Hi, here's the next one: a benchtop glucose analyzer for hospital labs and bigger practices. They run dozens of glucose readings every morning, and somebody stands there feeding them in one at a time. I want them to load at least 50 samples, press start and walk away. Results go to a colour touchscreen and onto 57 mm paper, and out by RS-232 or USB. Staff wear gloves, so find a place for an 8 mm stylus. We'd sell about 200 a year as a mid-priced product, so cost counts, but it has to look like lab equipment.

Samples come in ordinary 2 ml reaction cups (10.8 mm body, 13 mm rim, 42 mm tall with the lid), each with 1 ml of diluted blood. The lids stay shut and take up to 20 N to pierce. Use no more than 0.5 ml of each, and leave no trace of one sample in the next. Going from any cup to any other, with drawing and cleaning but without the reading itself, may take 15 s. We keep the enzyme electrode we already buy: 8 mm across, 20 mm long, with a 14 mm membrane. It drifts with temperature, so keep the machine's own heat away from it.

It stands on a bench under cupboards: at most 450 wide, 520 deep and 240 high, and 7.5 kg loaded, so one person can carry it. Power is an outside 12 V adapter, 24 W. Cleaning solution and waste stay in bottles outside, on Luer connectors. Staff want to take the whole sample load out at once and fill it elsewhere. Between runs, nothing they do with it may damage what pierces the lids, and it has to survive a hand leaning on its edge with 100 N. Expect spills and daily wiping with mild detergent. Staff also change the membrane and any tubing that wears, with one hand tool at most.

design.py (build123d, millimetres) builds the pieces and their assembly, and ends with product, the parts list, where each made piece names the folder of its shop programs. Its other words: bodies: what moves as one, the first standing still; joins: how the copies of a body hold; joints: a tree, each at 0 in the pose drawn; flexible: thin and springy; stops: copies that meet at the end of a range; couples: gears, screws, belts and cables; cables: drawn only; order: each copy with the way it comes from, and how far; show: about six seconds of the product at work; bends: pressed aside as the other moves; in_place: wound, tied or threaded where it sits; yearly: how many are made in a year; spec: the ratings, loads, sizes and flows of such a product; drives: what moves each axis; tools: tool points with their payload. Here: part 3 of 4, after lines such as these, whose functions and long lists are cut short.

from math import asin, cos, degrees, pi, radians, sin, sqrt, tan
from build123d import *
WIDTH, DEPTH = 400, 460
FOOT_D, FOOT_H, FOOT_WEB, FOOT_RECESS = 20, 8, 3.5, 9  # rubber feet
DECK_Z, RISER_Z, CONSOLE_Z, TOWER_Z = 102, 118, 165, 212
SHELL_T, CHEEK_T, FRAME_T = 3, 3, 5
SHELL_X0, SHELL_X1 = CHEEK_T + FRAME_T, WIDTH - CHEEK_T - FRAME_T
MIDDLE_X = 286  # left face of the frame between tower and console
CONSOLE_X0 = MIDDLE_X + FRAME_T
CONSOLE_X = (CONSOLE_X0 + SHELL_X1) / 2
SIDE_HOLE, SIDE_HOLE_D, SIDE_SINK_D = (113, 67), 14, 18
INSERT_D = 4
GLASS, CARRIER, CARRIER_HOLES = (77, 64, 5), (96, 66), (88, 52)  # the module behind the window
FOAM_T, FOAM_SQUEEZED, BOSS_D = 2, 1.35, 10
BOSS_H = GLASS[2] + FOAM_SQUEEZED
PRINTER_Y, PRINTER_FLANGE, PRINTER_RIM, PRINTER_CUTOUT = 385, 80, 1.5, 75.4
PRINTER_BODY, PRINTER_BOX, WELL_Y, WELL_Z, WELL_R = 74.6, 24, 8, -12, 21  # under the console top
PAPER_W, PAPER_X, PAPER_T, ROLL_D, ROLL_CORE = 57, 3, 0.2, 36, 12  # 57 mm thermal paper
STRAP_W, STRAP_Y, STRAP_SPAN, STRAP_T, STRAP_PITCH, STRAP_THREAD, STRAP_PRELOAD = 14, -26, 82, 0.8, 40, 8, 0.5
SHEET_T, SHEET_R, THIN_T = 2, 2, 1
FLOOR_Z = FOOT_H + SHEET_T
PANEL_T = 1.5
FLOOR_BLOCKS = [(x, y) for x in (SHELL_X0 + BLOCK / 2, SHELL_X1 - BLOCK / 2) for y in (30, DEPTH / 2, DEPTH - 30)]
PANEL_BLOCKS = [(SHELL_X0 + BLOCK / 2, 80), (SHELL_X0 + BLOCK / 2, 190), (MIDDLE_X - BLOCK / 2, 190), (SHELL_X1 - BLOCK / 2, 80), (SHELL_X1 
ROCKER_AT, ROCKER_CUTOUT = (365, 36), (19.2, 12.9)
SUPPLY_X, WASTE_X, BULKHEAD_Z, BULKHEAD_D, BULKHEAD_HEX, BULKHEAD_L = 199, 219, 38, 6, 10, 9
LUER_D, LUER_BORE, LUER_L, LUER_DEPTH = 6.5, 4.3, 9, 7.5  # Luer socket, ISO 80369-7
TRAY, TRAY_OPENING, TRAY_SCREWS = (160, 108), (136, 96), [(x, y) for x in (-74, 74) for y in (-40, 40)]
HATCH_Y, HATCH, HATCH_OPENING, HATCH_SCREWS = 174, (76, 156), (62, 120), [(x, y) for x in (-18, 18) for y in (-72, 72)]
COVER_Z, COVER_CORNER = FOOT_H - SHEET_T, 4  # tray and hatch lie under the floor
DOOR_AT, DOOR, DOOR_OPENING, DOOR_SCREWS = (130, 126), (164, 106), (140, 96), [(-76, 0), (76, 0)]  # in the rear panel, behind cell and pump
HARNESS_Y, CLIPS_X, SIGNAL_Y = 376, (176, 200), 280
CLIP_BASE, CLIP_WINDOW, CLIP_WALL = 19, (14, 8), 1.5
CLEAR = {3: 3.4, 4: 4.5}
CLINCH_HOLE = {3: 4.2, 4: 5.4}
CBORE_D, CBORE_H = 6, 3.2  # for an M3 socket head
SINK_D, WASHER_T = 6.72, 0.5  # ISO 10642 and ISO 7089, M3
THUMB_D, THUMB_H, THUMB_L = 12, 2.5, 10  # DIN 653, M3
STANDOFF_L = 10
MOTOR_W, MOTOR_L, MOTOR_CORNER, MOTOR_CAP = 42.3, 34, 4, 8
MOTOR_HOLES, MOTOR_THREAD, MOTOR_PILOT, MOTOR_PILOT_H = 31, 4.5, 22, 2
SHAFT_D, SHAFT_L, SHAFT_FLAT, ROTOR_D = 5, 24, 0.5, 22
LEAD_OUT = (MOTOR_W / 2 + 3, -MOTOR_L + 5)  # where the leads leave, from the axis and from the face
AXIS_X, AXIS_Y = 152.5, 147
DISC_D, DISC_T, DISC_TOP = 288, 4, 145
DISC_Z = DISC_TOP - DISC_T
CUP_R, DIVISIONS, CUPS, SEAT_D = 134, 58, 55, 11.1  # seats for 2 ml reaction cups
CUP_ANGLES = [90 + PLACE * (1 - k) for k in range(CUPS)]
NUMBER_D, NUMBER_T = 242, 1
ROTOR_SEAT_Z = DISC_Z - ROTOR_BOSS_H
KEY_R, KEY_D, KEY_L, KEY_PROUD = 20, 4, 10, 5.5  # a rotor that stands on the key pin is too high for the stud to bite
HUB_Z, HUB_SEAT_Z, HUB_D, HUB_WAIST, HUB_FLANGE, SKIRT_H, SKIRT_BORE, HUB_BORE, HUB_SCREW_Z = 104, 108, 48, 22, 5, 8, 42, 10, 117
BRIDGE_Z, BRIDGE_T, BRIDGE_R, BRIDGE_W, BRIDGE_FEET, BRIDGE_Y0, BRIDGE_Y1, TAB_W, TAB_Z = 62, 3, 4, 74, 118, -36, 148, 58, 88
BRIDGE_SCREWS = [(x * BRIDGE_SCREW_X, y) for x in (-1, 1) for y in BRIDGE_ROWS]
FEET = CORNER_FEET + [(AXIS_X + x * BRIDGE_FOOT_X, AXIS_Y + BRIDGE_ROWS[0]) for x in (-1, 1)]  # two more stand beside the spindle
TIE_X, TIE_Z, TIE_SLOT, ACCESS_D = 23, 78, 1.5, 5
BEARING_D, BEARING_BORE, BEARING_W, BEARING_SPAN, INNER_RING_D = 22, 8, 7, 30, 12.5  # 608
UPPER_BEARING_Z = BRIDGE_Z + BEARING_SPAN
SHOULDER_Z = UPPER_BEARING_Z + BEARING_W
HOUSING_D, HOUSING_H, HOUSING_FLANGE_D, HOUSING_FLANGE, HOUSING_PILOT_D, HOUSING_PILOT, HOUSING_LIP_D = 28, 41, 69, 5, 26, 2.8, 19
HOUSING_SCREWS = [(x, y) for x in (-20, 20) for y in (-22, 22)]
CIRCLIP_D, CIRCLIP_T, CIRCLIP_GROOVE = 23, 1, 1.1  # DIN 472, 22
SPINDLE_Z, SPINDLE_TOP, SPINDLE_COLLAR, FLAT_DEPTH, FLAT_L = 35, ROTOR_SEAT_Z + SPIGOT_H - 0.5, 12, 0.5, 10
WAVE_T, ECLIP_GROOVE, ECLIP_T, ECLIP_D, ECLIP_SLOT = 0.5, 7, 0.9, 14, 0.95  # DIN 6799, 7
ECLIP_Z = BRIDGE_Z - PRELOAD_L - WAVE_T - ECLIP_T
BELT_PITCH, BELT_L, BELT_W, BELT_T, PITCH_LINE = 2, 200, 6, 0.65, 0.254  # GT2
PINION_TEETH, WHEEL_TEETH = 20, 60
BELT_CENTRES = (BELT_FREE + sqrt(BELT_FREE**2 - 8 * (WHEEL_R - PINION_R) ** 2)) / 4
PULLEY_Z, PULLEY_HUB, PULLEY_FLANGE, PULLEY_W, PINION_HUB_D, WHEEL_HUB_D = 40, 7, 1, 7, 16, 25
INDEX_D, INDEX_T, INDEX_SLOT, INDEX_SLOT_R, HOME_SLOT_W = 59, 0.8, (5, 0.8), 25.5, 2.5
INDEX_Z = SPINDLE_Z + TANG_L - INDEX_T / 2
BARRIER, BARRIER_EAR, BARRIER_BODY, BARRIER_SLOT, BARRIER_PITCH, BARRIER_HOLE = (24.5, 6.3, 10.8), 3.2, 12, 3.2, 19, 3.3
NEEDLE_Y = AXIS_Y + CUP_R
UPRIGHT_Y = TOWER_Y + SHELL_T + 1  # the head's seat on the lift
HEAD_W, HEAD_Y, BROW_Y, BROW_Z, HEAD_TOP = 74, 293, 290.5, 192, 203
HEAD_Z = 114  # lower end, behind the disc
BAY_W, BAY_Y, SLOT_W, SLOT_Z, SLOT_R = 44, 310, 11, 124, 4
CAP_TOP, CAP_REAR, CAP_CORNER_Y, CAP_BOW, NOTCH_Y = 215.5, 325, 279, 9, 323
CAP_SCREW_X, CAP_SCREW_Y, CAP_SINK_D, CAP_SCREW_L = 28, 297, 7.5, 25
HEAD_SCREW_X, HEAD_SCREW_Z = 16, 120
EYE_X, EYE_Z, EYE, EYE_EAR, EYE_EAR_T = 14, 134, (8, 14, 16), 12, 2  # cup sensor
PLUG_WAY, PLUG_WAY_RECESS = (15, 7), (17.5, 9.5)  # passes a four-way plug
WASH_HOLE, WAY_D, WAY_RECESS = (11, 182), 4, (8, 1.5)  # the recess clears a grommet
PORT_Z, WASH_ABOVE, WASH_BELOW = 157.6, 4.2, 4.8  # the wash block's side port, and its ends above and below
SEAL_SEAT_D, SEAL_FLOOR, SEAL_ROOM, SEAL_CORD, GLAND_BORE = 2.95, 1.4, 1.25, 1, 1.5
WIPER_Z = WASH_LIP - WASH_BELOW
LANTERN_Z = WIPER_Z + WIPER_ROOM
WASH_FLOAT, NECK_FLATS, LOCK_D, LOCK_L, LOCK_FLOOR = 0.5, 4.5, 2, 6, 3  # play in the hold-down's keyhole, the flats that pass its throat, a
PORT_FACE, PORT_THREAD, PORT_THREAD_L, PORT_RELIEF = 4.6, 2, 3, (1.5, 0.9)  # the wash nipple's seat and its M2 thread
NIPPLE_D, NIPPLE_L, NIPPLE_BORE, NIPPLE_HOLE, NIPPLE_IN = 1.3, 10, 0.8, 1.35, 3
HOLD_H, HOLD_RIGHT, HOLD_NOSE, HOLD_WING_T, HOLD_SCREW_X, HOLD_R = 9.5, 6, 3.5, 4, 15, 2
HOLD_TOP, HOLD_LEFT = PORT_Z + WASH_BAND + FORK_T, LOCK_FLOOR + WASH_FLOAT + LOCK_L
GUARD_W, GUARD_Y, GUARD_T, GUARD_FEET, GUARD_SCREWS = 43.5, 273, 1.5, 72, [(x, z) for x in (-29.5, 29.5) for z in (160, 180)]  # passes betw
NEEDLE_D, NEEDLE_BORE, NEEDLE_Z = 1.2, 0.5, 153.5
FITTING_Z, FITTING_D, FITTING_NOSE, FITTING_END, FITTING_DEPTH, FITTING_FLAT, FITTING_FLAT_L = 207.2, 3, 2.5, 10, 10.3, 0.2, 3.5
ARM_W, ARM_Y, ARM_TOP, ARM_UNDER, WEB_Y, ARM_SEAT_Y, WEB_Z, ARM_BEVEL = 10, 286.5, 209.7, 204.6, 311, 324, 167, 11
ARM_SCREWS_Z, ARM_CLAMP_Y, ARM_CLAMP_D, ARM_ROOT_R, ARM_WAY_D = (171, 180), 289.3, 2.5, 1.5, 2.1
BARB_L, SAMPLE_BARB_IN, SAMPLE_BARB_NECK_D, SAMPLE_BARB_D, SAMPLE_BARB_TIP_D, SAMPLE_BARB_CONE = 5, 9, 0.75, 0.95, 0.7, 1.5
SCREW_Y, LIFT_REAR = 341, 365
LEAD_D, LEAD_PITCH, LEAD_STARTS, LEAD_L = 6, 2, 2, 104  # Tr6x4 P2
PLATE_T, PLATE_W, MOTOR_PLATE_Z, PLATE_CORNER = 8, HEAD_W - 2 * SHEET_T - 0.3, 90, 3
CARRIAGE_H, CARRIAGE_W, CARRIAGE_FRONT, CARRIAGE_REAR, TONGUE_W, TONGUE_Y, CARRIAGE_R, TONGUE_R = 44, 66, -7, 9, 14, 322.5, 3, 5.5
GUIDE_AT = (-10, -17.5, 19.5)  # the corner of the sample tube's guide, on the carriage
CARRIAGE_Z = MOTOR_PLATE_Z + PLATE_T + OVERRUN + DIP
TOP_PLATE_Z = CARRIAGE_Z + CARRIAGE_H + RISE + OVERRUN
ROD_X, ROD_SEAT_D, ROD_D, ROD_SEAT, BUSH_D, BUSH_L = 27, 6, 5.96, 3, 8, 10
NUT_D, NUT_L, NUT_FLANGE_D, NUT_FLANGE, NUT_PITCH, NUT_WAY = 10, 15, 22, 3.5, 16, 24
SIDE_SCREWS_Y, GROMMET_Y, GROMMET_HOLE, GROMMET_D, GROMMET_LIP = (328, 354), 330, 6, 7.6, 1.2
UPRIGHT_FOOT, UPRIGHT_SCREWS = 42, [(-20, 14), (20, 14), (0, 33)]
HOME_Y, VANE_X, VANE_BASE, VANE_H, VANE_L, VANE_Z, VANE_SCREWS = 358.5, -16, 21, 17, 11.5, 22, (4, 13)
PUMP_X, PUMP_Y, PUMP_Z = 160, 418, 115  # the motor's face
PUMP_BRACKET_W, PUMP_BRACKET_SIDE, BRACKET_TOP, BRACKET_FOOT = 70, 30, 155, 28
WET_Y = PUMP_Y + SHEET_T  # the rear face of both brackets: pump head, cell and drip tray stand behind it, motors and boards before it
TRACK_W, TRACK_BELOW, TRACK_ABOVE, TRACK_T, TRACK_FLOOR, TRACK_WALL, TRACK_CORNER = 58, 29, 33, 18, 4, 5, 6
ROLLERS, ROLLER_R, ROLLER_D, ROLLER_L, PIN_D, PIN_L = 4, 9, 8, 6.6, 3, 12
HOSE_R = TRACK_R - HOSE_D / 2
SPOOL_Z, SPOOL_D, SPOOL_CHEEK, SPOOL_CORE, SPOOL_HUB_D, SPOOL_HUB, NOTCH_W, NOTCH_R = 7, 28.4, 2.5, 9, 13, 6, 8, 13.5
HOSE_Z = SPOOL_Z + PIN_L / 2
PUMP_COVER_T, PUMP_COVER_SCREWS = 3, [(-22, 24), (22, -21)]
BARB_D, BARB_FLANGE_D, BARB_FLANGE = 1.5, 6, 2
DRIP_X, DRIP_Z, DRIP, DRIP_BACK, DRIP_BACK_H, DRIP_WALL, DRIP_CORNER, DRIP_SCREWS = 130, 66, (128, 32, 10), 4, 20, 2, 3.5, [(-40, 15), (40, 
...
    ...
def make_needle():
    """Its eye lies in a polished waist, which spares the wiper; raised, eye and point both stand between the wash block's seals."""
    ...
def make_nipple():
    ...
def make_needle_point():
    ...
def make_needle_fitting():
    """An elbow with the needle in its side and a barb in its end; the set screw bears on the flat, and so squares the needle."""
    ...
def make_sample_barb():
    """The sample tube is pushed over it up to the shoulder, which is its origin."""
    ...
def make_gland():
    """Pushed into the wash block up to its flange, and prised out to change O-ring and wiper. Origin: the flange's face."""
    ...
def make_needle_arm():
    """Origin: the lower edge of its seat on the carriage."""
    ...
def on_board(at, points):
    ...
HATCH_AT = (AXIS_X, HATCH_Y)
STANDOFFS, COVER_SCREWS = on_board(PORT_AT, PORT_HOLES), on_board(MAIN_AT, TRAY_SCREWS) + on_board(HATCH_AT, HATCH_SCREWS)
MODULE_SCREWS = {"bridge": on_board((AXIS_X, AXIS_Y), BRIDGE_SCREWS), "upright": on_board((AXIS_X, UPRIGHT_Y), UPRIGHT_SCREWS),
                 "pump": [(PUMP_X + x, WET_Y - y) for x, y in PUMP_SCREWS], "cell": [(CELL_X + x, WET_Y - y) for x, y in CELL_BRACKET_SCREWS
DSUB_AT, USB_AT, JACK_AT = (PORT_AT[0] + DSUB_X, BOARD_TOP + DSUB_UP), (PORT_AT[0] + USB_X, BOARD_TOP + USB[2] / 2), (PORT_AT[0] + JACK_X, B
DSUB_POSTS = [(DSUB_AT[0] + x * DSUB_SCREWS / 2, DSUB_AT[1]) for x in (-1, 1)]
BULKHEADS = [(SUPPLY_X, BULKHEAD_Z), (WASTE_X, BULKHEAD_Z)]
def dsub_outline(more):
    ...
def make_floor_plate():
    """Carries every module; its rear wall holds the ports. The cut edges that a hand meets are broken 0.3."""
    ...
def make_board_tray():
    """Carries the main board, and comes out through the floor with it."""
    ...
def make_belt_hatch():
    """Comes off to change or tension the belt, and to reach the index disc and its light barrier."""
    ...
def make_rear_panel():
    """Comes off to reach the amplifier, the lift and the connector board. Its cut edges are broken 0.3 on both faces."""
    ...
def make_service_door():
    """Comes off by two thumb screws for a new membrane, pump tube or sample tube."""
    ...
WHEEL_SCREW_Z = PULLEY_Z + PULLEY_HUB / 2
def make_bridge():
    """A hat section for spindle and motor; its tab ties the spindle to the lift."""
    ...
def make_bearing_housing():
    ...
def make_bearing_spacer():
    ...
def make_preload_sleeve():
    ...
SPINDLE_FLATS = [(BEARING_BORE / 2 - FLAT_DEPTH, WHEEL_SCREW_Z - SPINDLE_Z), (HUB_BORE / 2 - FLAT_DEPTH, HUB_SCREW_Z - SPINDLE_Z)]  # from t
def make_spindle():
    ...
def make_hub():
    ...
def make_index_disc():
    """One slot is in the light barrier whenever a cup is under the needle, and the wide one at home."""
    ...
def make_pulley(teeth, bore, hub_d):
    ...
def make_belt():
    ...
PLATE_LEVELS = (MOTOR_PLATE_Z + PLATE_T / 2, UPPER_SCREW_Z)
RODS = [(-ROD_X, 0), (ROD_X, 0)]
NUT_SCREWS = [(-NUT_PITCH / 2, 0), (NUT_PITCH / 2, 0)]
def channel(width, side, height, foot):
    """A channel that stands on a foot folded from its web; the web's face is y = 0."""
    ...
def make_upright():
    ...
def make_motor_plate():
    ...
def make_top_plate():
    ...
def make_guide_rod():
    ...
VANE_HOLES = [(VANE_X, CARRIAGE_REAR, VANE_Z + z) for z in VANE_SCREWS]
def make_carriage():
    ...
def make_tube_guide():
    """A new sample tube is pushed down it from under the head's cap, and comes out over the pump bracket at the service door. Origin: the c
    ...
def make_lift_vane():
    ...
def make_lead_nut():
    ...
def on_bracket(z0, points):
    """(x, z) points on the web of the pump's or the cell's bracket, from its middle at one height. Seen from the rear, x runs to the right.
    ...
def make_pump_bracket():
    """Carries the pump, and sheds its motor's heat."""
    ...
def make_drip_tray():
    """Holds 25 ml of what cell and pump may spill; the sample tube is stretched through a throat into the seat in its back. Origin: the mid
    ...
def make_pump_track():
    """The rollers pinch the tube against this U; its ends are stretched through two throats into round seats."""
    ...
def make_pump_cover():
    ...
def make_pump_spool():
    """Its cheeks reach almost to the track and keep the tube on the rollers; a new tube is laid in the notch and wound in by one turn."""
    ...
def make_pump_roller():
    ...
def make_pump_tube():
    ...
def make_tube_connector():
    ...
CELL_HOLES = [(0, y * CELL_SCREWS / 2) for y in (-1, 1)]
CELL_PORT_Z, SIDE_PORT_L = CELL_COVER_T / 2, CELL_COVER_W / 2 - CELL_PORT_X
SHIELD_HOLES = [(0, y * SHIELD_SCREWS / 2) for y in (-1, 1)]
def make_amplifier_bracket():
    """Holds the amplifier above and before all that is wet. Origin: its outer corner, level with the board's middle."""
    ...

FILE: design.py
def make_cell_bracket():
    """Stands on the floor by itself, an air gap away from the pump's bracket: the motor warms the cell's seat by under 0.5 K in a full run."""
    half, foot, top = CELL_WAY / 2, CELL_Z - FLOOR_Z - CELL_WAY / 2, BRACKET_TOP - FLOOR_Z
    with BuildPart() as part:
        channel(CELL_BRACKET_W, CELL_BRACKET_SIDE, top, BRACKET_FOOT)
        along(outline((-half, top), (-half, foot, SHEET_R), (half, foot, SHEET_R), (half, top)), 0, SHEET_T, Mode.SUBTRACT)
        holes(on_bracket(CELL_Z, [(-y, x) for x, y in CELL_HOLES + CELL_EARS]), FRONT, CLINCH_HOLE[3], SHEET_T)
        holes(on_bracket(DRIP_Z, [(CELL_X - DRIP_X + x, z) for x, z in DRIP_SCREWS[1:]]), FRONT, CLINCH_HOLE[3], SHEET_T)
        holes([(x, y, SHEET_T) for x, y in CELL_BRACKET_SCREWS], UP, CLINCH_HOLE[4], SHEET_T)
    return part.part


def make_cell_block():
    """The electrode ends flush in the floor of the membrane's recess. Block and cover are changed together, with electrode, thermistor and their plug."""
    with BuildPart() as part:
        with BuildSketch():
            RectangleRounded(CELL_W, CELL_H, CELL_CORNER)
        extrude(amount=CELL_T)
        Hole(ELECTRODE_HOLE / 2)
        holes([(0, 0, CELL_T)], UP, RECESS_D, RECESS)
        holes([(x, y, CELL_T) for x, y in CELL_HOLES + CELL_EARS], UP, CLEAR[3], CELL_T)
    return part.part


def make_cell_cover():
    """Its spigot squeezes the gasket, whose bore is the flow chamber. Liquid enters by a barb from below, and drives the air out through the nipple on top.

    The thermistor ends flush in the chamber's middle, wetted, and faces the membrane across the liquid.
    """
    with BuildPart() as part:
        with BuildSketch():
            RectangleRounded(CELL_COVER_W, CELL_H, CELL_CORNER)
        extrude(amount=CELL_COVER_T)
        Cylinder(COVER_SPIGOT_D / 2, COVER_SPIGOT, align=TOP)
        Hole(NTC_HOLE / 2)
        with Locations(*CELL_HOLES):
            Hole(CLEAR[3] / 2)
        for side in (-1, 1):
            holes([(side * CELL_PORT_X, 0, -COVER_SPIGOT)], DOWN, CELL_PORT_D, COVER_SPIGOT + CELL_PORT_Z)
            holes([(side * CELL_COVER_W / 2, 0, CELL_PORT_Z)], (side, 0, 0), NIPPLE_HOLE, SIDE_PORT_L)
    return part.part


def make_cell_gasket():
    """Its lobes grip the recess, and so hold the membrane while the cover goes on."""
    with BuildPart() as part:
        with BuildSketch():
            Circle(GASKET_D / 2)
            with PolarLocations((RECESS_D / 2 + LOBE_GRIP) / 2, LOBES):
                SlotOverall(RECESS_D / 2 + LOBE_GRIP, LOBE_W)
            Circle(GASKET_BORE / 2, mode=Mode.SUBTRACT)
        extrude(amount=GASKET_T)
    return part.part


def make_shield():
    half, foot = SHIELD_SPAN / 2 + THIN_T, SHIELD_FEET / 2
    with BuildPart() as part:
        across(folded([(-foot, THIN_T), (-half, THIN_T), (-half, SHIELD_H), (half, SHIELD_H), (half, THIN_T), (foot, THIN_T)], THIN_T, THIN_T), -SHIELD_W / 2, SHIELD_W / 2)
        holes([(x, y, THIN_T) for x, y in SHIELD_HOLES], UP, CLEAR[3], THIN_T)
    return part.part


# ================================================================ Circuit boards
def make_board(size, screws):
    with BuildPart() as part:
        with BuildSketch():
            RectangleRounded(*size, BOARD_CORNER)
            with Locations(*screws):
                Circle(BOARD_HOLE / 2, mode=Mode.SUBTRACT)
        extrude(amount=BOARD_T)
    return part.part


def make_main_board():
    return make_board(MAIN_BOARD, MAIN_HOLES)


def make_connector_board():
    with BuildPart() as part:
        add(make_board(PORT_BOARD, PORT_HOLES))
        holes([(DSUB_X + x * DSUB_SCREWS / 2, DSUB_LEGS_Y, BOARD_T) for x in (-1, 1)], UP, BOARD_HOLE, BOARD_T)
        holes([(USB_X + x * USB[0] / 2, USB_LEGS_Y, BOARD_T) for x in (-1, 1)], UP, USB_LEG_D, BOARD_T)
        with BuildSketch(), Locations(*[Pos(JACK_X + x, y) * Rot(0, 0, angle) for x, y, angle in JACK_LEGS]):
            SlotOverall(*JACK_LEG)
        extrude(amount=BOARD_T, mode=Mode.SUBTRACT)
    return part.part


def make_amplifier_board():
    return make_board(AMP_BOARD, AMP_HOLES)


# ================================================================ Plugs and sockets
def plug_body(ways, height, grip=0):
    """A JST XH plug's section, with the two ribs that key it."""
    length = XH_PITCH * (ways - 1) + 2 * (XH_END - XH_WALL)
    with BuildPart() as part, Locations((0, XH_OFFSET)):
        Box(length + grip, XH_W - 2 * XH_WALL + grip, height, align=BOTTOM)
        with Locations((0, XH_W / 2 - XH_WALL)), GridLocations(XH_PITCH * (ways - 1), 0, 2, 1):
            Box(1, XH_WALL, height, align=BOTTOM)
    return part.part


def make_header(ways):
    with BuildPart() as part:
        with Locations((0, XH_OFFSET)):
            Box(XH_PITCH * (ways - 1) + 2 * XH_END, XH_W, XH_H, align=BOTTOM)
        with Locations((0, 0, XH_FLOOR)):
            add(plug_body(ways, XH_H), mode=Mode.SUBTRACT)
    return part.part


def make_plug(ways):
    with BuildPart() as part:
        add(plug_body(ways, XH_MATED - XH_FLOOR, XH_GRIP))
        with Locations((0, XH_OFFSET, XH_MATED - XH_FLOOR)):
            Box(XH_PITCH * (ways - 1) + 2 * XH_END, XH_W - 2 * XH_WALL, XH_WALL, align=TOP)
    return part.part


def make_serial_socket():
    """Origin: the middle of its flange's face."""
    with BuildPart() as part:
        with Locations((0, 0, -DSUB_UP)):
            Box(DSUB_FLANGE[0], DSUB_DEPTH, DSUB_FLANGE[1], align=(Align.CENTER, Align.MAX, Align.MIN))
        along(dsub_outline(0), 0, 6)
        pins = [((k - 2) * 2.77, 6, 1.42) for k in range(5)] + [((k - 1.5) * 2.77, 6, -1.42) for k in range(4)]
        holes(pins, REAR, 1.1, 5)
        holes([(x * DSUB_SCREWS / 2, 0, 0) for x in (-1, 1)], REAR, 3, 6)
    return part.part


def make_jack_post():
    with BuildPart() as part:
        with BuildSketch():
            RegularPolygon(2.5, 6, major_radius=False)
        extrude(amount=4)
        Cylinder(1.5, 6, align=TOP)
        holes([(0, 0, 4)], UP, 2.8, 3)
    return part.part


def make_usb_socket():
    with BuildPart() as part:
        Box(*USB, align=(Align.CENTER, Align.MAX, Align.CENTER))
        along(outline((-4.2, -3.9), (4.2, -3.9), (4.2, 2.4), (2.8, 3.9), (-2.8, 3.9), (-4.2, 2.4)), -9, 0, Mode.SUBTRACT)
        Box(5.6, 10, 3.2, align=(Align.CENTER, Align.MAX, Align.CENTER))
    return part.part


def make_supply_jack():
    with BuildPart() as part:
        with Locations((0, 0, -JACK_UP)):
            Box(*JACK, align=(Align.CENTER, Align.MAX, Align.MIN))
        holes([(0, 0, 0)], REAR, JACK_BORE, 10)
        with Locations(facing((0, -1, 0), REAR)):
            Cylinder(1, 10, align=TOP)
    return part.part


def make_rocker():
    with BuildPart() as part:
        Box(21, 15, 2, align=BOTTOM)
        Box(19, 12.7, 11, align=TOP)
        along(outline((-8.3, 2), (8.3, 2), (8.3, 5.1), (-8.3, 3.1)), -5, 5)
        with GridLocations(7, 0, 2, 1):
            Box(0.8, 4.8, 17.1, align=TOP)
    return part.part


# ================================================================ Other bought parts
def make_stator():
    half, cut = MOTOR_W / 2, MOTOR_W / 2 - MOTOR_CORNER
    with BuildPart() as part:
        with BuildSketch():
            Rectangle(MOTOR_W, MOTOR_W)
            Rectangle(*[(half + cut) * sqrt(2)] * 2, rotation=45, mode=Mode.INTERSECT)
        extrude(amount=-MOTOR_L)
        with BuildSketch(Plane.XY.offset(-MOTOR_CAP)):  # the lamination stack lies back between the end caps
            Rectangle(MOTOR_W, MOTOR_W)
            Circle(25, mode=Mode.SUBTRACT)
        extrude(amount=2 * MOTOR_CAP - MOTOR_L, mode=Mode.SUBTRACT)
        Cylinder(MOTOR_PILOT / 2, MOTOR_PILOT_H, align=BOTTOM)
        with Locations((LEAD_OUT[0], 0, LEAD_OUT[1])):
            Box(3, 10, 6, align=(Align.MAX, Align.CENTER, Align.CENTER))
        Hole((SHAFT_D + 0.06) / 2)
        holes([(0, 0, -MOTOR_CAP + 0.2)], UP, ROTOR_D + 0.4, MOTOR_L - 2 * MOTOR_CAP + 0.4)
        tapped([(x, y, 0) for x, y in MOTOR_SQUARE], UP, 3, MOTOR_THREAD)
    return part.part


def rotor_core():
    Cylinder(SHAFT_D / 2, MOTOR_L - 1, align=TOP)
    with Locations((0, 0, -MOTOR_L / 2)):
        Cylinder(ROTOR_D / 2, MOTOR_L - 2 * MOTOR_CAP)


def make_rotor():
    with BuildPart() as part:
        rotor_core()
        Cylinder(SHAFT_D / 2, SHAFT_L, align=BOTTOM)
        with Locations((0, SHAFT_FLAT - SHAFT_D / 2, SHAFT_L)):
            Box(SHAFT_D, SHAFT_FLAT, 15, align=(Align.CENTER, Align.MAX, Align.MAX), mode=Mode.SUBTRACT)
    return part.part


def make_lead_screw_rotor():
    with BuildPart() as part:
        rotor_core()
        start = MOTOR_PILOT_H + 1
        revolve(section((0, 0), (SHAFT_D, 0), (SHAFT_D, start), (LEAD_D, start), (LEAD_D, LEAD_L, 1), (0, LEAD_L)), Axis.Z)
    return part.part

def make_barrier():
    with BuildPart() as part:
        Box(*BARRIER[:2], BARRIER_EAR, align=BOTTOM)
        Box(BARRIER_BODY, *BARRIER[1:], align=BOTTOM)
        with Locations((0, 0, BARRIER_EAR)):
            Box(BARRIER_SLOT, *BARRIER[1:], align=BOTTOM, mode=Mode.SUBTRACT)
        with GridLocations(BARRIER_PITCH, 0, 2, 1):
            Hole(BARRIER_HOLE / 2)
    return part.part


EYE_SOCKET = frame_at((0, -XH_H, 0), UP, REAR) * Pos(0, -XH_OFFSET, 0)


def make_cup_sensor():
    with BuildPart() as part:
        Box(*EYE, align=(Align.CENTER, Align.MAX, Align.CENTER))
        Box(EYE[0], EYE_EAR_T, EYE_EAR + 4, align=(Align.CENTER, Align.MAX, Align.MIN))
        holes([(0, 0, EYE_EAR)], REAR, BOARD_HOLE, EYE_EAR_T)
        holes([(0, -EYE[1], z) for z in (-2.2, 2.2)], FRONT, 3, 0.6)
        with Locations(EYE_SOCKET * Pos(0, 0, XH_FLOOR)):
            add(plug_body(4, XH_H), mode=Mode.SUBTRACT)
    return part.part


def make_rod(d, length):
    with BuildPart() as part:
        revolve(section((0, 0), (d, 0, d / 10), (d, length, d / 10), (0, length)), Axis.Z)
    return part.part


def make_membrane():
    with BuildPart() as part:
        Cylinder((RECESS_D - 0.2) / 2, MEMBRANE_T, align=BOTTOM)
    return part.part


def make_o_ring():
    with BuildPart() as part:
        Torus((NEEDLE_D + SEAL_CORD) / 2, SEAL_CORD / 2)
    return part.part


def make_circlip():
    with BuildPart() as part:
        add(ring(CIRCLIP_D - 0.02, HOUSING_LIP_D - 0.5, CIRCLIP_T))
        Box(4, CIRCLIP_D, CIRCLIP_T, align=(Align.CENTER, Align.MIN, Align.MIN), mode=Mode.SUBTRACT)
    return part.part


def make_e_clip():
    with BuildPart() as part:
        add(ring(ECLIP_D, ECLIP_GROOVE, ECLIP_T))
        Box(5.84, ECLIP_D, ECLIP_T, align=(Align.CENTER, Align.MIN, Align.MIN), mode=Mode.SUBTRACT)
    return part.part


def make_foot():
    with BuildPart() as part:
        revolve(section((CLEAR[4], 0), (FOOT_D, 0), (FOOT_D - 2, -FOOT_H, 1), (FOOT_RECESS, -FOOT_H), (FOOT_RECESS, -FOOT_WEB), (CLEAR[4], -FOOT_WEB)), Axis.Z)
    return part.part


def make_grommet():
    with BuildPart() as part:
        revolve(section((3, GROMMET_LIP), (GROMMET_D, GROMMET_LIP), (GROMMET_D, 0), (GROMMET_HOLE, 0), (GROMMET_HOLE, -SHEET_T), (GROMMET_D, -SHEET_T),
                        (GROMMET_D, -SHEET_T - GROMMET_LIP), (3, -SHEET_T - GROMMET_LIP)), Axis.Z)
    return part.part


def make_oval_grommet():
    """Split, so that it goes round a lead whose plug has passed the way."""
    lip = GROMMET_D - GROMMET_HOLE
    with BuildPart() as part:
        with BuildSketch(Plane.XY.offset(GROMMET_LIP)):
            SlotOverall(PLUG_WAY[0] + lip, PLUG_WAY[1] + lip)
        extrude(amount=-SHEET_T - 2 * GROMMET_LIP)
        with BuildSketch():
            Rectangle(2 * PLUG_WAY[0], 2 * PLUG_WAY[0])
            SlotOverall(*PLUG_WAY, mode=Mode.SUBTRACT)
        extrude(amount=-SHEET_T, mode=Mode.SUBTRACT)
        Hole(1.5)
    return part.part


def make_cable_clip():
    with BuildPart() as part:
        Box(CLIP_BASE, CLIP_BASE, CLIP_WALL, align=BOTTOM)
        Box(5, CLIP_WINDOW[0] + 2 * CLIP_WALL, CLIP_WINDOW[1] + 2 * CLIP_WALL, align=BOTTOM)
        with Locations((0, 0, CLIP_WALL)):
            Box(5, *CLIP_WINDOW, align=BOTTOM, mode=Mode.SUBTRACT)
    return part.part


def make_bulkhead():
    """A Luer socket outside, a barb inside."""
    with BuildPart() as part:
        with BuildSketch():
            RegularPolygon(BULKHEAD_HEX / 2, 6, major_radius=False)
        extrude(amount=3)
        revolve(section((0, -BULKHEAD_L - BARB_L), (BARB_D, -BULKHEAD_L - BARB_L, 0.2), (BARB_D, -BULKHEAD_L), (BULKHEAD_D, -BULKHEAD_L), (BULKHEAD_D, 0), (LUER_D, 0), (LUER_D, LUER_L), (0, LUER_L)), Axis.Z)
        Hole(NIPPLE_BORE / 2)
        holes([(0, 0, LUER_L)], UP, LUER_BORE, LUER_DEPTH)
    return part.part


def make_thin_nut():
    with BuildPart() as part:
        with BuildSketch():
            RegularPolygon(BULKHEAD_HEX / 2, 6, major_radius=False)
            Circle(BULKHEAD_D / 2, mode=Mode.SUBTRACT)
        extrude(amount=3.2)
    return part.part


def hex_socket(top, across_flats, depth):
    with BuildSketch() as shape:
        RegularPolygon(across_flats / 2, 6, major_radius=False)
    upward(shape.sketch, top - depth, top, Mode.SUBTRACT)


def shank(d, length):
    revolve(section((0, 0), (0, -length), (d, -length, 0.12 * d), (d, 0)), Axis.Z)


def make_button_screw(d, length):
    head, height, key = {3: (5.7, 1.65, 2), 4: (7.6, 2.2, 2.5)}[d]
    with BuildPart() as part:
        with BuildSketch(Plane.XZ):
            with BuildLine():
                Polyline((0.2 * head, height), (0, height), (0, 0), (head / 2, 0), (head / 2, 0.15 * height))
                RadiusArc((head / 2, 0.15 * height), (0.2 * head, height), -0.55 * head)
            make_face()
        revolve(axis=Axis.Z)
        shank(d, length)
        hex_socket(height, key, 0.6 * height)
    return part.part


def make_cap_screw(length, d=3):
    head, key = {2: (3.8, 1.5), 3: (5.5, 2.5)}[d]
    with BuildPart() as part:
        revolve(section((0, 0), (head, 0), (head, d, d / 12), (0, d)), Axis.Z)
        shank(d, length)
        hex_socket(d, key, 0.55 * d)
    return part.part


def make_set_screw(d, length):
    with BuildPart() as part:
        shank(d, length)
        hex_socket(0, d / 2, 0.39 * length)
    return part.part


def make_flat_screw(length):
    with BuildPart() as part:
        Cone(1.5, SINK_D / 2, (SINK_D - 3) / 2, align=TOP)
        shank(3, length)
        hex_socket(0, 2, 1.1)
    return part.part


def make_thumb_screw():
    with BuildPart() as part:
        revolve(section((0, 0), (THUMB_D, 0, LEAD_IN), (THUMB_D, THUMB_H, LEAD_IN), (0, THUMB_H)), Axis.Z)
        shank(3, THUMB_L)
    return part.part


def make_countersunk_screw():
    with BuildPart() as part:
        Cone(2, CAP_SINK_D / 2, (CAP_SINK_D - 4) / 2, align=TOP)
        shank(4, CAP_SCREW_L)
        recess = outline((-2.2, 0), (-0.6, -2.2), (0.6, -2.2), (2.2, 0))
        across(recess, -0.5, 0.5, Mode.SUBTRACT)
        along(recess, -0.5, 0.5, Mode.SUBTRACT)
    return part.part


def make_clinch_nut(d):
    body, height = {3: (6.3, 1.5), 4: (7.9, 2)}[d]
    with BuildPart() as part:
        revolve(section((d, -0.9), (CLINCH_HOLE[d], -0.9), (CLINCH_HOLE[d], 0), (body, 0), (body, height), (d, height)), Axis.Z)
    return part.part


def make_insert(length):
    with BuildPart() as part:
        Cylinder(INSERT_D / 2, length, align=TOP)
        Hole(1.5)
    return part.part


# ================================================================ Where things stand
def spots(base, points, z, way=UP):
    """Places at (x, y) points of a frame, at one height, looking one way."""
    return [base * facing((x, y, z), way) for x, y in points]


WORLD = Pos()
SPINDLE, NEEDLE, LIFT, WEB = Pos(AXIS_X, AXIS_Y, 0), Pos(AXIS_X, NEEDLE_Y, 0), Pos(AXIS_X, SCREW_Y, 0), Pos(AXIS_X, UPRIGHT_Y, 0)
PINION = SPINDLE * Pos(0, BELT_CENTRES, 0)
CAROUSEL_MOTOR = PINION * frame_at((0, 0, BRIDGE_Z), RIGHT, DOWN)
LIFT_MOTOR = LIFT * Pos(0, 0, MOTOR_PLATE_Z) * Rot(0, 0, 90)
PUMP = frame_at((PUMP_X, PUMP_Y, PUMP_Z), LEFT, REAR)
PUMP_MOTOR = PUMP * Rot(0, 0, -45)
CELL = frame_at((CELL_X, WET_Y, CELL_Z), UP, REAR)
DRIP_TRAY = frame_at((DRIP_X, WET_Y, DRIP_Z), LEFT, REAR)
AMP_PANEL = frame_at((AMP_X, AMP_BRACKET_Y, AMP_Z), LEFT, REAR)
AMP, MAIN, PORTS = AMP_PANEL * Pos(0, 0, STANDOFF_L - SHEET_T), Pos(*MAIN_AT, MAIN_Z), Pos(*PORT_AT, PORT_BOARD_Z)
DISPLAY = SCREEN_PLANE.location * Pos(0, 0, -SHELL_T)
DISPLAY_HOLES = [(x * CARRIER_HOLES[0] / 2, y * CARRIER_HOLES[1] / 2) for x in (-1, 1) for y in (-1, 1)]
PRINTER = Pos(CONSOLE_X, PRINTER_Y, CONSOLE_Z)
CAROUSEL_HOME = SPINDLE * frame_at((BRIDGE_W / 2 - BRIDGE_T, 0, INDEX_Z), UP, LEFT)
LIFT_HOME = frame_at((AXIS_X, HOME_Y, TOP_PLATE_Z), RIGHT, DOWN)
WASH = NEEDLE * Pos(0, 0, PORT_Z)
FITTING = NEEDLE * frame_at((0, 0, FITTING_Z), LEFT, REAR)
CUP_SENSOR = Pos(AXIS_X + EYE_X, BAY_Y, EYE_Z)
ROLLER_PLACES = spots(PUMP, ROLLER_PINS, HOSE_Z)
BLOCK_PLACES = [frame_at((x, y, FLOOR_Z), RIGHT, DOWN) for x, y in FLOOR_BLOCKS] + [frame_at((x, DEPTH - PANEL_T, z), RIGHT, REAR) for x, z in PANEL_BLOCKS]
CELL_INLET, CELL_NIPPLE = (CELL * facing((side * (CELL_COVER_W / 2 - sunk), 0, CELL_T + CELL_PORT_Z), (side, 0, 0)) for side, sunk in ((-1, 0), (1, NIPPLE_IN)))
THERMISTOR = CELL * Pos(0, 0, CELL_T - COVER_SPIGOT)
WASH_NIPPLE = WASH * frame_at((PORT_FACE, 0, 0), REAR, RIGHT)
GUIDE = LIFT * Pos(0, 0, CARRIAGE_Z) * Pos(GUIDE_AT)
PUMP_ENDS = [PUMP * facing((side * HOSE_R, TRACK_ABOVE, HOSE_Z), REAR) for side in (1, -1)]
GROMMET_PLACES = [facing((AXIS_X + HEAD_W / 2, GROMMET_Y, WASH_HOLE[1]), RIGHT), facing((AXIS_X + WASH_HOLE[0], UPRIGHT_Y, WASH_HOLE[1]), FRONT)]
OVAL_PLACES = [frame_at((AXIS_X + HEAD_W / 2, GROMMET_Y, EYE_Z), UP, RIGHT), frame_at((AXIS_X + EYE_X, UPRIGHT_Y, EYE_Z), UP, FRONT)]
CLIP_PLACES = [Pos(x, HARNESS_Y, FLOOR_Z) for x in CLIPS_X] + [Pos(AXIS_X, SIGNAL_Y, BRIDGE_Z)]
SOCKETS = {name: (ways, board * Pos(x, y, BOARD_T) * Rot(0, 0, angle))
           for board, headers in ((MAIN, MAIN_HEADERS), (PORTS, PORT_HEADERS), (AMP, AMP_HEADERS)) for name, (ways, x, y, angle) in headers.items()}
UNIT_SOCKETS = {"screen": (4, DISPLAY * Pos(0, 0, -BOSS_H - BOARD_T) * Rot(180, 0, 0)), "print head": (6, PRINTER * PRINTER_SOCKET), "eye": (4, CUP_SENSOR * EYE_SOCKET)}


def on_face(points, y, way, x0=0):
    """Places at (x, z) points of an upright face."""
    return [facing((x0 + x, y, z), way) for x, z in points]


def side_screws(side, levels, more=0):
    return [facing((AXIS_X + side * (HEAD_W / 2 + more), y, z), (side, 0, 0)) for y in SIDE_SCREWS_Y for z in levels]


def set_screw(base, tip, z, length, way=FRONT):
    """A set screw whose tip stands at that distance from the axis."""
    return [base * facing(Vector(way) * (tip + length) + Vector(0, 0, z), way)]


TIES, LOWER_HEAD_SCREWS = [(-TIE_X, TIE_Z), (TIE_X, TIE_Z)], [p for p in HEAD_SCREWS if p[1] == HEAD_SCREW_Z]
STRAP_SCREWS = [(x * STRAP_PITCH / 2, STRAP_Y) for x in (-1, 1)]
BARRIER_HOLES = [(x * BARRIER_PITCH / 2, 0) for x in (-1, 1)]
# Small parts by kind, and within each kind by their job
SMALL = {
    "Button screw M3x6": {
        "carousel motor screws": spots(PINION, MOTOR_SQUARE, BRIDGE_Z - BRIDGE_T, DOWN),
        "index screw": spots(SPINDLE, [(0, 0)], INDEX_Z - INDEX_T / 2 - WASHER_T, DOWN),
        "main board screws": spots(MAIN, MAIN_HOLES, BOARD_T),
        "connector board screws": spots(PORTS, PORT_HOLES, BOARD_T),
        "amplifier screws": spots(AMP, AMP_HOLES, BOARD_T),
        "shield screws": spots(AMP_PANEL, SHIELD_HOLES, THIN_T),
        "tray screws": spots(WORLD, on_board(MAIN_AT, TRAY_SCREWS), COVER_Z, DOWN),
        "hatch screws": spots(WORLD, on_board(HATCH_AT, HATCH_SCREWS), COVER_Z, DOWN),
        "display screws": spots(DISPLAY, DISPLAY_HOLES, -BOSS_H - BOARD_T, DOWN)},
    "Button screw M3x8": {
        "strap screws": spots(PRINTER, STRAP_SCREWS, -PRINTER_BOX - STRAP_T, DOWN),
        "carousel home screws": spots(CAROUSEL_HOME, BARRIER_HOLES, BARRIER_EAR),
        "lift home screws": spots(LIFT_HOME, BARRIER_HOLES, BARRIER_EAR),
        "tie screws": on_face(TIES, UPRIGHT_Y - BRIDGE_T, FRONT, AXIS_X),
        "right side screws": side_screws(1, PLATE_LEVELS),
        "left side screws": side_screws(-1, PLATE_LEVELS[:1]),
        "drip tray screws": spots(DRIP_TRAY, DRIP_SCREWS, DRIP_BACK),
        "guard screws": on_face(GUARD_SCREWS, HEAD_Y - GUARD_T, FRONT, AXIS_X),
        "vane screws": [LIFT * facing((x, y + THIN_T, CARRIAGE_Z + z), REAR) for x, y, z in VANE_HOLES],
        "housing screws": spots(WORLD, FLOOR_BLOCKS, FOOT_H, DOWN),
        "rear panel screws": on_face(PANEL_BLOCKS, DEPTH, REAR)},
    "Button screw M3x10": {
        "lower rod screws": spots(LIFT, RODS, MOTOR_PLATE_Z, DOWN),
        "upper rod screws": spots(LIFT, RODS, TOP_PLATE_Z + PLATE_T),
        "nut screws": spots(LIFT, NUT_SCREWS, CARRIAGE_Z + CARRIAGE_H + NUT_FLANGE),
        "amplifier bracket screws": side_screws(-1, PLATE_LEVELS[1:], SHEET_T)},
    "Button screw M3x16": {"cell block screws": spots(CELL, CELL_EARS, CELL_T)},
    "Button screw M3x25": {"cell cover screws": spots(CELL, CELL_HOLES, CELL_T + CELL_COVER_T)},
    "Button screw M4x8": {
        "foot screws": spots(WORLD, FEET, FOOT_H - FOOT_WEB, DOWN),
        **{f"{module} foot screws": spots(WORLD, screws, FOOT_H, DOWN) for module, screws in MODULE_SCREWS.items()}},
    "Button screw M4x12": {"bearing housing screws": spots(SPINDLE, HOUSING_SCREWS, BRIDGE_Z + HOUSING_FLANGE)},
    "Flat screw M3x10": {"boss screws": spots(SPINDLE, BOSS_SCREWS, DISC_TOP), "leg screws": spots(SPINDLE, LEGS, DISC_TOP)},
    "Thumb screw": {
        "pump cover screws": spots(PUMP, PUMP_COVER_SCREWS, SHEET_T + TRACK_T + PUMP_COVER_T),
        "door screws": on_face(on_board(DOOR_AT, DOOR_SCREWS), DEPTH + PANEL_T, REAR)},
    "Cap screw M2x6": {"wash block screw": [WASH * facing((-HOLD_LEFT, 0, 0), LEFT)]},
    "Cap screw M3x8": {
        "lift motor screws": spots(LIFT, MOTOR_SQUARE, MOTOR_PLATE_Z + PLATE_T - CBORE_H),
        "cup sensor screw": on_face(HEAD_TAPS[2:], BAY_Y - EYE_EAR_T, FRONT, AXIS_X)},
    "Cap screw M3x10": {
        "pump motor screws": spots(PUMP, MOTOR_DIAMOND, SHEET_T + TRACK_FLOOR),
        "hold-down screws": on_face(HEAD_TAPS[:2], BAY_Y - HOLD_WING_T, FRONT, AXIS_X)},
    "Cap screw M3x12": {"head screws": on_face(HEAD_SCREWS, BAY_Y + CBORE_H, FRONT, AXIS_X)},
    "Cap screw M3x16": {"arm screws": on_face([(0, z) for z in ARM_SCREWS_Z], WEB_Y + CBORE_H, FRONT, AXIS_X)},
    "Set screw M2.5x3": {"needle set screw": set_screw(Pos(AXIS_X, ARM_CLAMP_Y, 0), FITTING_BODY_D / 2 - FITTING_FLAT, FITTING_Z, 3, LEFT)},
    "Set screw M3x4": {"spool set screw": set_screw(PUMP, SHAFT_D / 2 - SHAFT_FLAT, SPOOL_Z + PIN_L + SPOOL_HUB / 2, 4, REAR)},
    "Set screw M3x6": {
        "wheel set screw": set_screw(SPINDLE, SPINDLE_FLATS[0][0], WHEEL_SCREW_Z, 6),
        "pinion set screw": set_screw(PINION, SHAFT_D / 2 - SHAFT_FLAT, WHEEL_SCREW_Z, 6, REAR)},
    "Clinch nut M3": {
        "upright web nuts": on_face(TIES + LOWER_HEAD_SCREWS, UPRIGHT_Y + SHEET_T, REAR, AXIS_X),
        "cover nuts": spots(WORLD, COVER_SCREWS, FLOOR_Z),
        "carousel home nuts": spots(CAROUSEL_HOME, BARRIER_HOLES, -BRIDGE_T, DOWN),
        "cell nuts": spots(CELL, CELL_HOLES + CELL_EARS, -SHEET_T, DOWN),
        "pump tray nut": spots(DRIP_TRAY, DRIP_SCREWS[:1], -SHEET_T, DOWN),
        "cell tray nut": spots(DRIP_TRAY, DRIP_SCREWS[1:], -SHEET_T, DOWN),
        "door nuts": on_face(on_board(DOOR_AT, DOOR_SCREWS), DEPTH - PANEL_T, FRONT),
        "shield nuts": spots(AMP_PANEL, SHIELD_HOLES, -SHEET_T, DOWN)},
    "Clinch nut M4": {
        "foot nuts": spots(WORLD, FEET, FLOOR_Z),
        "bridge top nuts": spots(SPINDLE, HOUSING_SCREWS, BRIDGE_Z - BRIDGE_T, DOWN),
        "bridge foot nuts": spots(SPINDLE, BRIDGE_SCREWS, FLOOR_Z + BRIDGE_T),
        "upright foot nuts": spots(WEB, UPRIGHT_SCREWS, FLOOR_Z + SHEET_T),
        **{f"{module} foot nuts": spots(WORLD, MODULE_SCREWS[module], FLOOR_Z + SHEET_T) for module in ("pump", "cell")}},
    "Standoff": {
        "floor standoffs": spots(WORLD, STANDOFFS, FOOT_H),
        "tray standoffs": spots(WORLD, on_board(MAIN_AT, MAIN_HOLES), COVER_Z),
        "amplifier standoffs": spots(AMP_PANEL, AMP_HOLES, -SHEET_T)},
    **{f"Header {n}-way": {f"{name} header": [place] for name, (ways, place) in SOCKETS.items() if ways == n} for n in XH_WAYS},
    **{f"Plug {n}-way": {f"{name} plug": [place * Pos(0, 0, XH_FLOOR)] for name, (ways, place) in (SOCKETS | UNIT_SOCKETS).items() if ways == n} for n in XH_WAYS},
}


def each(kind, piece):
    """Every copy of a small part, in its place."""
    return [place * piece for places in SMALL[kind].values() for place in places]


def copies(place_list, piece):
    return [place * piece for place in place_list]


def job(*names):
    """The names of the small parts that do these jobs."""
    listed = [(kind, [name for name, places in jobs.items() for _ in places]) for kind, jobs in SMALL.items()]
    return [f"{kind}-{k}" for wanted in names for kind, row in listed for k, name in enumerate(row, 1) if name == wanted]


def numbered(kind, count, first=1):
    return [f"{kind}-{k}" for k in range(first, first + count)]


if __name__ == "__main__":
    stator, rotor, barrier = make_stator(), make_rotor(), make_barrier()
    bearing_places = [SPINDLE * Pos(0, 0, z) for z in (BRIDGE_Z, UPPER_BEARING_Z)]
    assembly = Compound(children=[
        WORLD * make_floor_plate(),  # Floor plate-1
        WORLD * make_shell(),  # Shell-1
        WORLD * make_left_cheek(),  # Left cheek-1
        Pos(CHEEK_T, 0, 0) * make_left_frame(),  # Left frame-1
        Pos(MIDDLE_X, 0, 0) * make_middle_frame(),  # Middle frame-1
        Pos(MIDDLE_X - CHEEK_T, 0, 0) * make_console_cheek(),  # Console cheek-1
        Pos(CONSOLE_X0, 0, 0) * make_tower_cheek(),  # Tower cheek-1
        Pos(SHELL_X1, 0, 0) * make_right_frame(),  # Right frame-1
        Pos(WIDTH - CHEEK_T, 0, 0) * make_right_cheek(),  # Right cheek-1
        Pos(0, DEPTH, 0) * make_rear_panel(),  # Rear panel-1
        Pos(DOOR_AT[0], DEPTH, DOOR_AT[1]) * make_service_door(),  # Service door-1
        Pos(*MAIN_AT, COVER_Z) * make_board_tray(),  # Board tray-1
        Pos(*HATCH_AT, COVER_Z) * make_belt_hatch(),  # Belt hatch-1
        *copies(BLOCK_PLACES, make_screw_block()),  # Screw block
        *copies(BLOCK_PLACES, make_insert(6)),  # Block insert
        SPINDLE * Pos(0, 0, DECK_Z) * make_deck_collar(),  # Deck collar-1
        facing((SHELL_X1, *SIDE_HOLE), RIGHT) * make_stylus_holder(),  # Stylus holder-1
        *copies(spots(WORLD, FEET, FOOT_H), make_foot()),  # Foot
        *copies(spots(DISPLAY, DISPLAY_HOLES, 0, DOWN), make_display_boss()),  # Display boss
        *copies(spots(DISPLAY, DISPLAY_HOLES, -BOSS_H, DOWN), make_insert(4)),  # Boss insert
        DISPLAY * make_display_gasket(),  # Display gasket-1
        DISPLAY * Pos(0, 0, -FOAM_SQUEEZED) * make_display_glass(),  # Display glass-1
        DISPLAY * Pos(0, 0, -BOSS_H) * make_display_carrier(),  # Display carrier-1
        PRINTER * make_printer_case(),  # Printer case-1
        PRINTER * make_printer_lid(),  # Printer lid-1
        PRINTER * Pos(PAPER_X, 0, 0) * make_paper(),  # Paper roll-1
        PRINTER * Pos(0, STRAP_Y, -PRINTER_BOX) * make_printer_strap(),  # Printer strap-1
        SPINDLE * Pos(0, 0, FLOOR_Z) * make_bridge(),  # Bridge-1
        SPINDLE * Pos(0, 0, BRIDGE_Z) * make_bearing_housing(),  # Bearing housing-1
        *copies(bearing_places, ring(BEARING_D, INNER_RING_D + 0.5, BEARING_W)),  # Bearing outer ring
        *copies(bearing_places, ring(INNER_RING_D, BEARING_BORE, BEARING_W)),  # Bearing inner ring
        SPINDLE * Pos(0, 0, BRIDGE_Z + BEARING_W) * make_bearing_spacer(),  # Bearing spacer-1
        SPINDLE * Pos(0, 0, SHOULDER_Z) * make_circlip(),  # Circlip-1
        SPINDLE * Pos(0, 0, SPINDLE_Z) * make_spindle(),  # Spindle-1
        SPINDLE * Pos(0, 0, BRIDGE_Z) * make_preload_sleeve(),  # Preload sleeve-1
        SPINDLE * Pos(0, 0, ECLIP_Z + ECLIP_T) * ring(SPINDLE_COLLAR, BEARING_BORE + 0.2, WAVE_T),  # Wave washer-1
        SPINDLE * Pos(0, 0, ECLIP_Z) * make_e_clip(),  # E-clip-1
        SPINDLE * Pos(0, 0, PULLEY_Z) * make_pulley(WHEEL_TEETH, BEARING_BORE, WHEEL_HUB_D),  # Spindle pulley-1
        PINION * Pos(0, 0, PULLEY_Z) * Rot(0, 0, 180) * make_pulley(PINION_TEETH, SHAFT_D, PINION_HUB_D),  # Motor pulley-1
        SPINDLE * Pos(0, 0, PULLEY_Z + PULLEY_HUB + PULLEY_FLANGE + (PULLEY_W - BELT_W) / 2) * make_belt(),  # Belt-1
        CAROUSEL_MOTOR * stator,  # Carousel stator-1
        CAROUSEL_MOTOR * rotor,  # Carousel rotor-1
        SPINDLE * Pos(0, 0, INDEX_Z) * make_index_disc(),  # Index disc-1
        SPINDLE * Pos(0, 0, INDEX_Z - INDEX_T / 2 - WASHER_T) * ring(7, 3.2, WASHER_T),  # Index washer-1
        *copies([CAROUSEL_HOME, LIFT_HOME], barrier),  # Light barrier
        SPINDLE * Pos(0, 0, HUB_Z) * make_hub(),  # Hub-1
        set_screw(SPINDLE, SPINDLE_FLATS[1][0], HUB_SCREW_Z, 6)[0] * make_set_screw(4, 6),  # Hub set screw-1

        *copies([SPINDLE * Pos(*KEY_AT, top - KEY_L) for top in (ROTOR_SEAT_Z + KEY_PROUD, DISC_TOP)], make_rod(KEY_D, KEY_L)),  # Key pin
        SPINDLE * Pos(0, 0, ROTOR_SEAT_Z) * make_rotor_boss(),  # Rotor boss-1
        *copies(spots(SPINDLE, LEGS, DISC_Z), make_rotor_leg()),  # Rotor leg
        SPINDLE * Pos(0, 0, DISC_Z) * make_disc(),  # Disc-1
        SPINDLE * Pos(0, 0, DISC_TOP) * make_number_disc(),  # Number disc-1
        SPINDLE * Pos(0, 0, DISC_TOP + NUMBER_T) * make_knob(),  # Knob-1
        SPINDLE * Pos(0, 0, DISC_TOP + NUMBER_T) * make_knob_stud(),  # Knob stud-1
        *copies([SPINDLE * Rot(0, 0, a) * Pos(CUP_R, 0, DISC_TOP) for a in CUP_ANGLES], make_cup()),  # Cup
        WEB * Pos(0, 0, FLOOR_Z) * make_upright(),  # Upright-1
        *copies(GROMMET_PLACES, make_grommet()),  # Grommet
        *copies(OVAL_PLACES, make_oval_grommet()),  # Oval grommet
        LIFT * Pos(0, 0, MOTOR_PLATE_Z) * make_motor_plate(),  # Motor plate-1
        LIFT * Pos(0, 0, TOP_PLATE_Z) * make_top_plate(),  # Top plate-1
        *copies(spots(LIFT, RODS, MOTOR_PLATE_Z + PLATE_T - ROD_SEAT), make_guide_rod()),  # Guide rod
        LIFT_MOTOR * stator,  # Lift stator-1
        LIFT_MOTOR * make_lead_screw_rotor(),  # Lift rotor-1
        LIFT * Pos(0, 0, CARRIAGE_Z) * make_carriage(),  # Carriage-1
        *copies(spots(LIFT, RODS, CARRIAGE_Z) + spots(LIFT, RODS, CARRIAGE_Z + CARRIAGE_H - BUSH_L), ring(BUSH_D + 0.04, ROD_SEAT_D + 0.02, BUSH_L)),  # Bush
        LIFT * Pos(0, 0, CARRIAGE_Z + CARRIAGE_H) * make_lead_nut(),  # Lead nut-1
        LIFT * Pos(0, CARRIAGE_REAR, CARRIAGE_Z + VANE_Z) * make_lift_vane(),  # Lift vane-1
        Pos(AXIS_X, ARM_SEAT_Y, WEB_Z) * make_needle_arm(),  # Needle arm-1
        FITTING * make_needle_fitting(),  # Needle fitting-1
        *copies([FITTING * Pos(0, 0, FITTING_END), CELL_INLET], make_sample_barb()),  # Sample barb
        GUIDE * make_tube_guide(),  # Tube guide-1
        NEEDLE * Pos(0, 0, NEEDLE_Z) * make_needle(),  # Needle-1
        NEEDLE * Pos(0, 0, NEEDLE_Z) * make_needle_point(),  # Needle point-1
        WEB * Pos(0, 0, HEAD_Z) * make_head(),  # Head-1
        NEEDLE * Pos(0, 0, HEAD_TOP) * make_head_cap(),  # Head cap-1
        *copies(spots(WORLD, [(AXIS_X + x * CAP_SCREW_X, CAP_SCREW_Y) for x in (-1, 1)], CAP_TOP), make_countersunk_screw()),  # Countersunk screw
        CUP_SENSOR * make_cup_sensor(),  # Cup sensor-1
        NEEDLE * Pos(0, 0, HOLD_Z) * make_hold_down(),  # Hold-down-1
        Pos(AXIS_X, HEAD_Y, HOLD_Z) * make_needle_guard(),  # Needle guard-1
        WASH * make_wash_block(),  # Wash block-1
        WASH * Pos(0, 0, WIPER_Z) * make_wiper(),  # Wiper-1
        WASH * Pos(0, 0, LANTERN_Z) * make_lantern(),  # Lantern-1
        WASH * Pos(0, 0, SEAL_FLOOR + SEAL_CORD / 2) * make_o_ring(),  # Needle seal-1
        WASH * Pos(0, 0, WASH_ABOVE) * make_gland(),  # Gland-1
        WASH_NIPPLE * make_wash_nipple(),  # Wash nipple-1
        CELL_NIPPLE * make_nipple(),  # Nipple-1
        Pos(PUMP_X, WET_Y, FLOOR_Z) * Rot(0, 0, 180) * make_pump_bracket(),  # Pump bracket-1
        Pos(CELL_X, WET_Y, FLOOR_Z) * Rot(0, 0, 180) * make_cell_bracket(),  # Cell bracket-1
        Pos(DRIP_X, WET_Y, DRIP_Z) * make_drip_tray(),  # Drip tray-1
        PUMP_MOTOR * stator,  # Pump stator-1
        PUMP * Rot(0, 0, 180) * rotor,  # Pump rotor-1
        PUMP * Pos(0, 0, SHEET_T) * make_pump_track(),  # Pump track-1
        PUMP * Pos(0, 0, SHEET_T + TRACK_T) * make_pump_cover(),  # Pump cover-1
        PUMP * Pos(0, 0, SPOOL_Z) * make_pump_spool(),  # Pump spool-1
        *copies(spots(PUMP, ROLLER_PINS, SPOOL_Z), make_rod(PIN_D, PIN_L)),  # Roller pin
        *copies(ROLLER_PLACES, make_pump_roller()),  # Pump roller
        PUMP * Pos(0, 0, HOSE_Z) * make_pump_tube(),  # Pump tube-1
        *copies(PUMP_ENDS, make_tube_connector()),  # Tube connector
        Pos(AMP_BRACKET_X, AMP_BRACKET_Y, AMP_Z) * make_amplifier_bracket(),  # Amplifier bracket-1
        CELL * make_cell_block(),  # Cell block-1
        CELL * Pos(0, 0, CELL_T - RECESS - ELECTRODE_L) * make_rod(ELECTRODE_D, ELECTRODE_L),  # Electrode-1
        THERMISTOR * make_rod(NTC_D, NTC_L),  # Thermistor-1
        CELL * Pos(0, 0, CELL_T - RECESS) * make_membrane(),  # Enzyme membrane-1
        CELL * Pos(0, 0, CELL_T - RECESS + MEMBRANE_T) * make_cell_gasket(),  # Cell gasket-1
        CELL * Pos(0, 0, CELL_T) * make_cell_cover(),  # Cell cover-1
        AMP * make_amplifier_board(),  # Amplifier board-1
        AMP_PANEL * make_shield(),  # Shield-1
        MAIN * make_main_board(),  # Main board-1
        PORTS * make_connector_board(),  # Connector board-1
        Pos(DSUB_AT[0], DEPTH - SHEET_T, DSUB_AT[1]) * make_serial_socket(),  # Serial socket-1
        *copies(on_face(DSUB_POSTS, DEPTH, REAR), make_jack_post()),  # Jack post
        Pos(USB_AT[0], DEPTH, USB_AT[1]) * make_usb_socket(),  # USB socket-1
        Pos(JACK_AT[0], DEPTH - SHEET_T, JACK_AT[1]) * make_supply_jack(),  # Supply jack-1
        frame_at((ROCKER_AT[0], DEPTH, ROCKER_AT[1]), RIGHT, REAR) * make_rocker(),  # Power switch-1
        *copies(on_face(BULKHEADS, DEPTH, REAR), make_bulkhead()),  # Bulkhead fitting
        *copies(on_face(BULKHEADS, DEPTH - SHEET_T, FRONT), make_thin_nut()),  # Bulkhead nut
        *copies(CLIP_PLACES, make_cable_clip()),  # Cable clip
        *each("Header 2-way", make_header(2)),  # Header 2-way
        *each("Header 3-way", make_header(3)),  # Header 3-way
        *each("Header 4-way", make_header(4)),  # Header 4-way
        *each("Header 5-way", make_header(5)),  # Header 5-way
        *each("Header 6-way", make_header(6)),  # Header 6-way
        *each("Header 7-way", make_header(7)),  # Header 7-way
        *each("Plug 2-way", make_plug(2)),  # Plug 2-way
        *each("Plug 3-way", make_plug(3)),  # Plug 3-way
        *each("Plug 4-way", make_plug(4)),  # Plug 4-way
        *each("Plug 5-way", make_plug(5)),  # Plug 5-way
        *each("Plug 6-way", make_plug(6)),  # Plug 6-way
        *each("Plug 7-way", make_plug(7)),  # Plug 7-way
        *each("Button screw M3x6", make_button_screw(3, 6)),  # Button screw M3x6
        *each("Button screw M3x8", make_button_screw(3, 8)),  # Button screw M3x8
        *each("Button screw M3x10", make_button_screw(3, 10)),  # Button screw M3x10
        *each("Button screw M3x16", make_button_screw(3, 16)),  # Button screw M3x16
        *each("Button screw M3x25", make_button_screw(3, 25)),  # Button screw M3x25
        *each("Button screw M4x8", make_button_screw(4, 8)),  # Button screw M4x8
        *each("Button screw M4x12", make_button_screw(4, 12)),  # Button screw M4x12
        *each("Flat screw M3x10", make_flat_screw(10)),  # Flat screw M3x10
        *each("Thumb screw", make_thumb_screw()),  # Thumb screw
        *each("Cap screw M2x6", make_cap_screw(LOCK_L, LOCK_D)),  # Cap screw M2x6
        *each("Cap screw M3x8", make_cap_screw(8)),  # Cap screw M3x8
        *each("Cap screw M3x10", make_cap_screw(10)),  # Cap screw M3x10
        *each("Cap screw M3x12", make_cap_screw(12)),  # Cap screw M3x12
        *each("Cap screw M3x16", make_cap_screw(16)),  # Cap screw M3x16
        *each("Set screw M2.5x3", make_set_screw(2.5, 3)),  # Set screw M2.5x3
        *each("Set screw M3x4", make_set_screw(3, 4)),  # Set screw M3x4
        *each("Set screw M3x6", make_set_screw(3, 6)),  # Set screw M3x6
        *each("Clinch nut M3", make_clinch_nut(3)),  # Clinch nut M3
        *each("Clinch nut M4", make_clinch_nut(4)),  # Clinch nut M4
        *each("Standoff", ring(CLINCH_HOLE[3], 3, STANDOFF_L)),  # Standoff
    ])


# ================================================================ Leads and tubes
def xyz(v):
    return [round(c, 2) for c in Vector(v)]


def point(place, x=0, y=0, z=0):
    return (place * Pos(x, y, z)).position


def run(corners, radius, body="frame"):
    """Points and directions along straight runs that are joined by bends of one radius."""
    line = [Vector(c) for c in corners]
    ways = [(b - a).normalized() for a, b in zip(line, line[1:])]
    through = [[body, xyz(line[0]), xyz(ways[0])]]
    for corner, before, after in zip(line[1:], ways, ways[1:]):
        back = radius * tan(radians(before.get_angle(after)) / 2)
        through += [[body, xyz(corner - before * back), xyz(before)], [body, xyz(corner + after * back), xyz(after)]]
    return through + [[body, xyz(line[-1]), xyz(ways[-1])]]
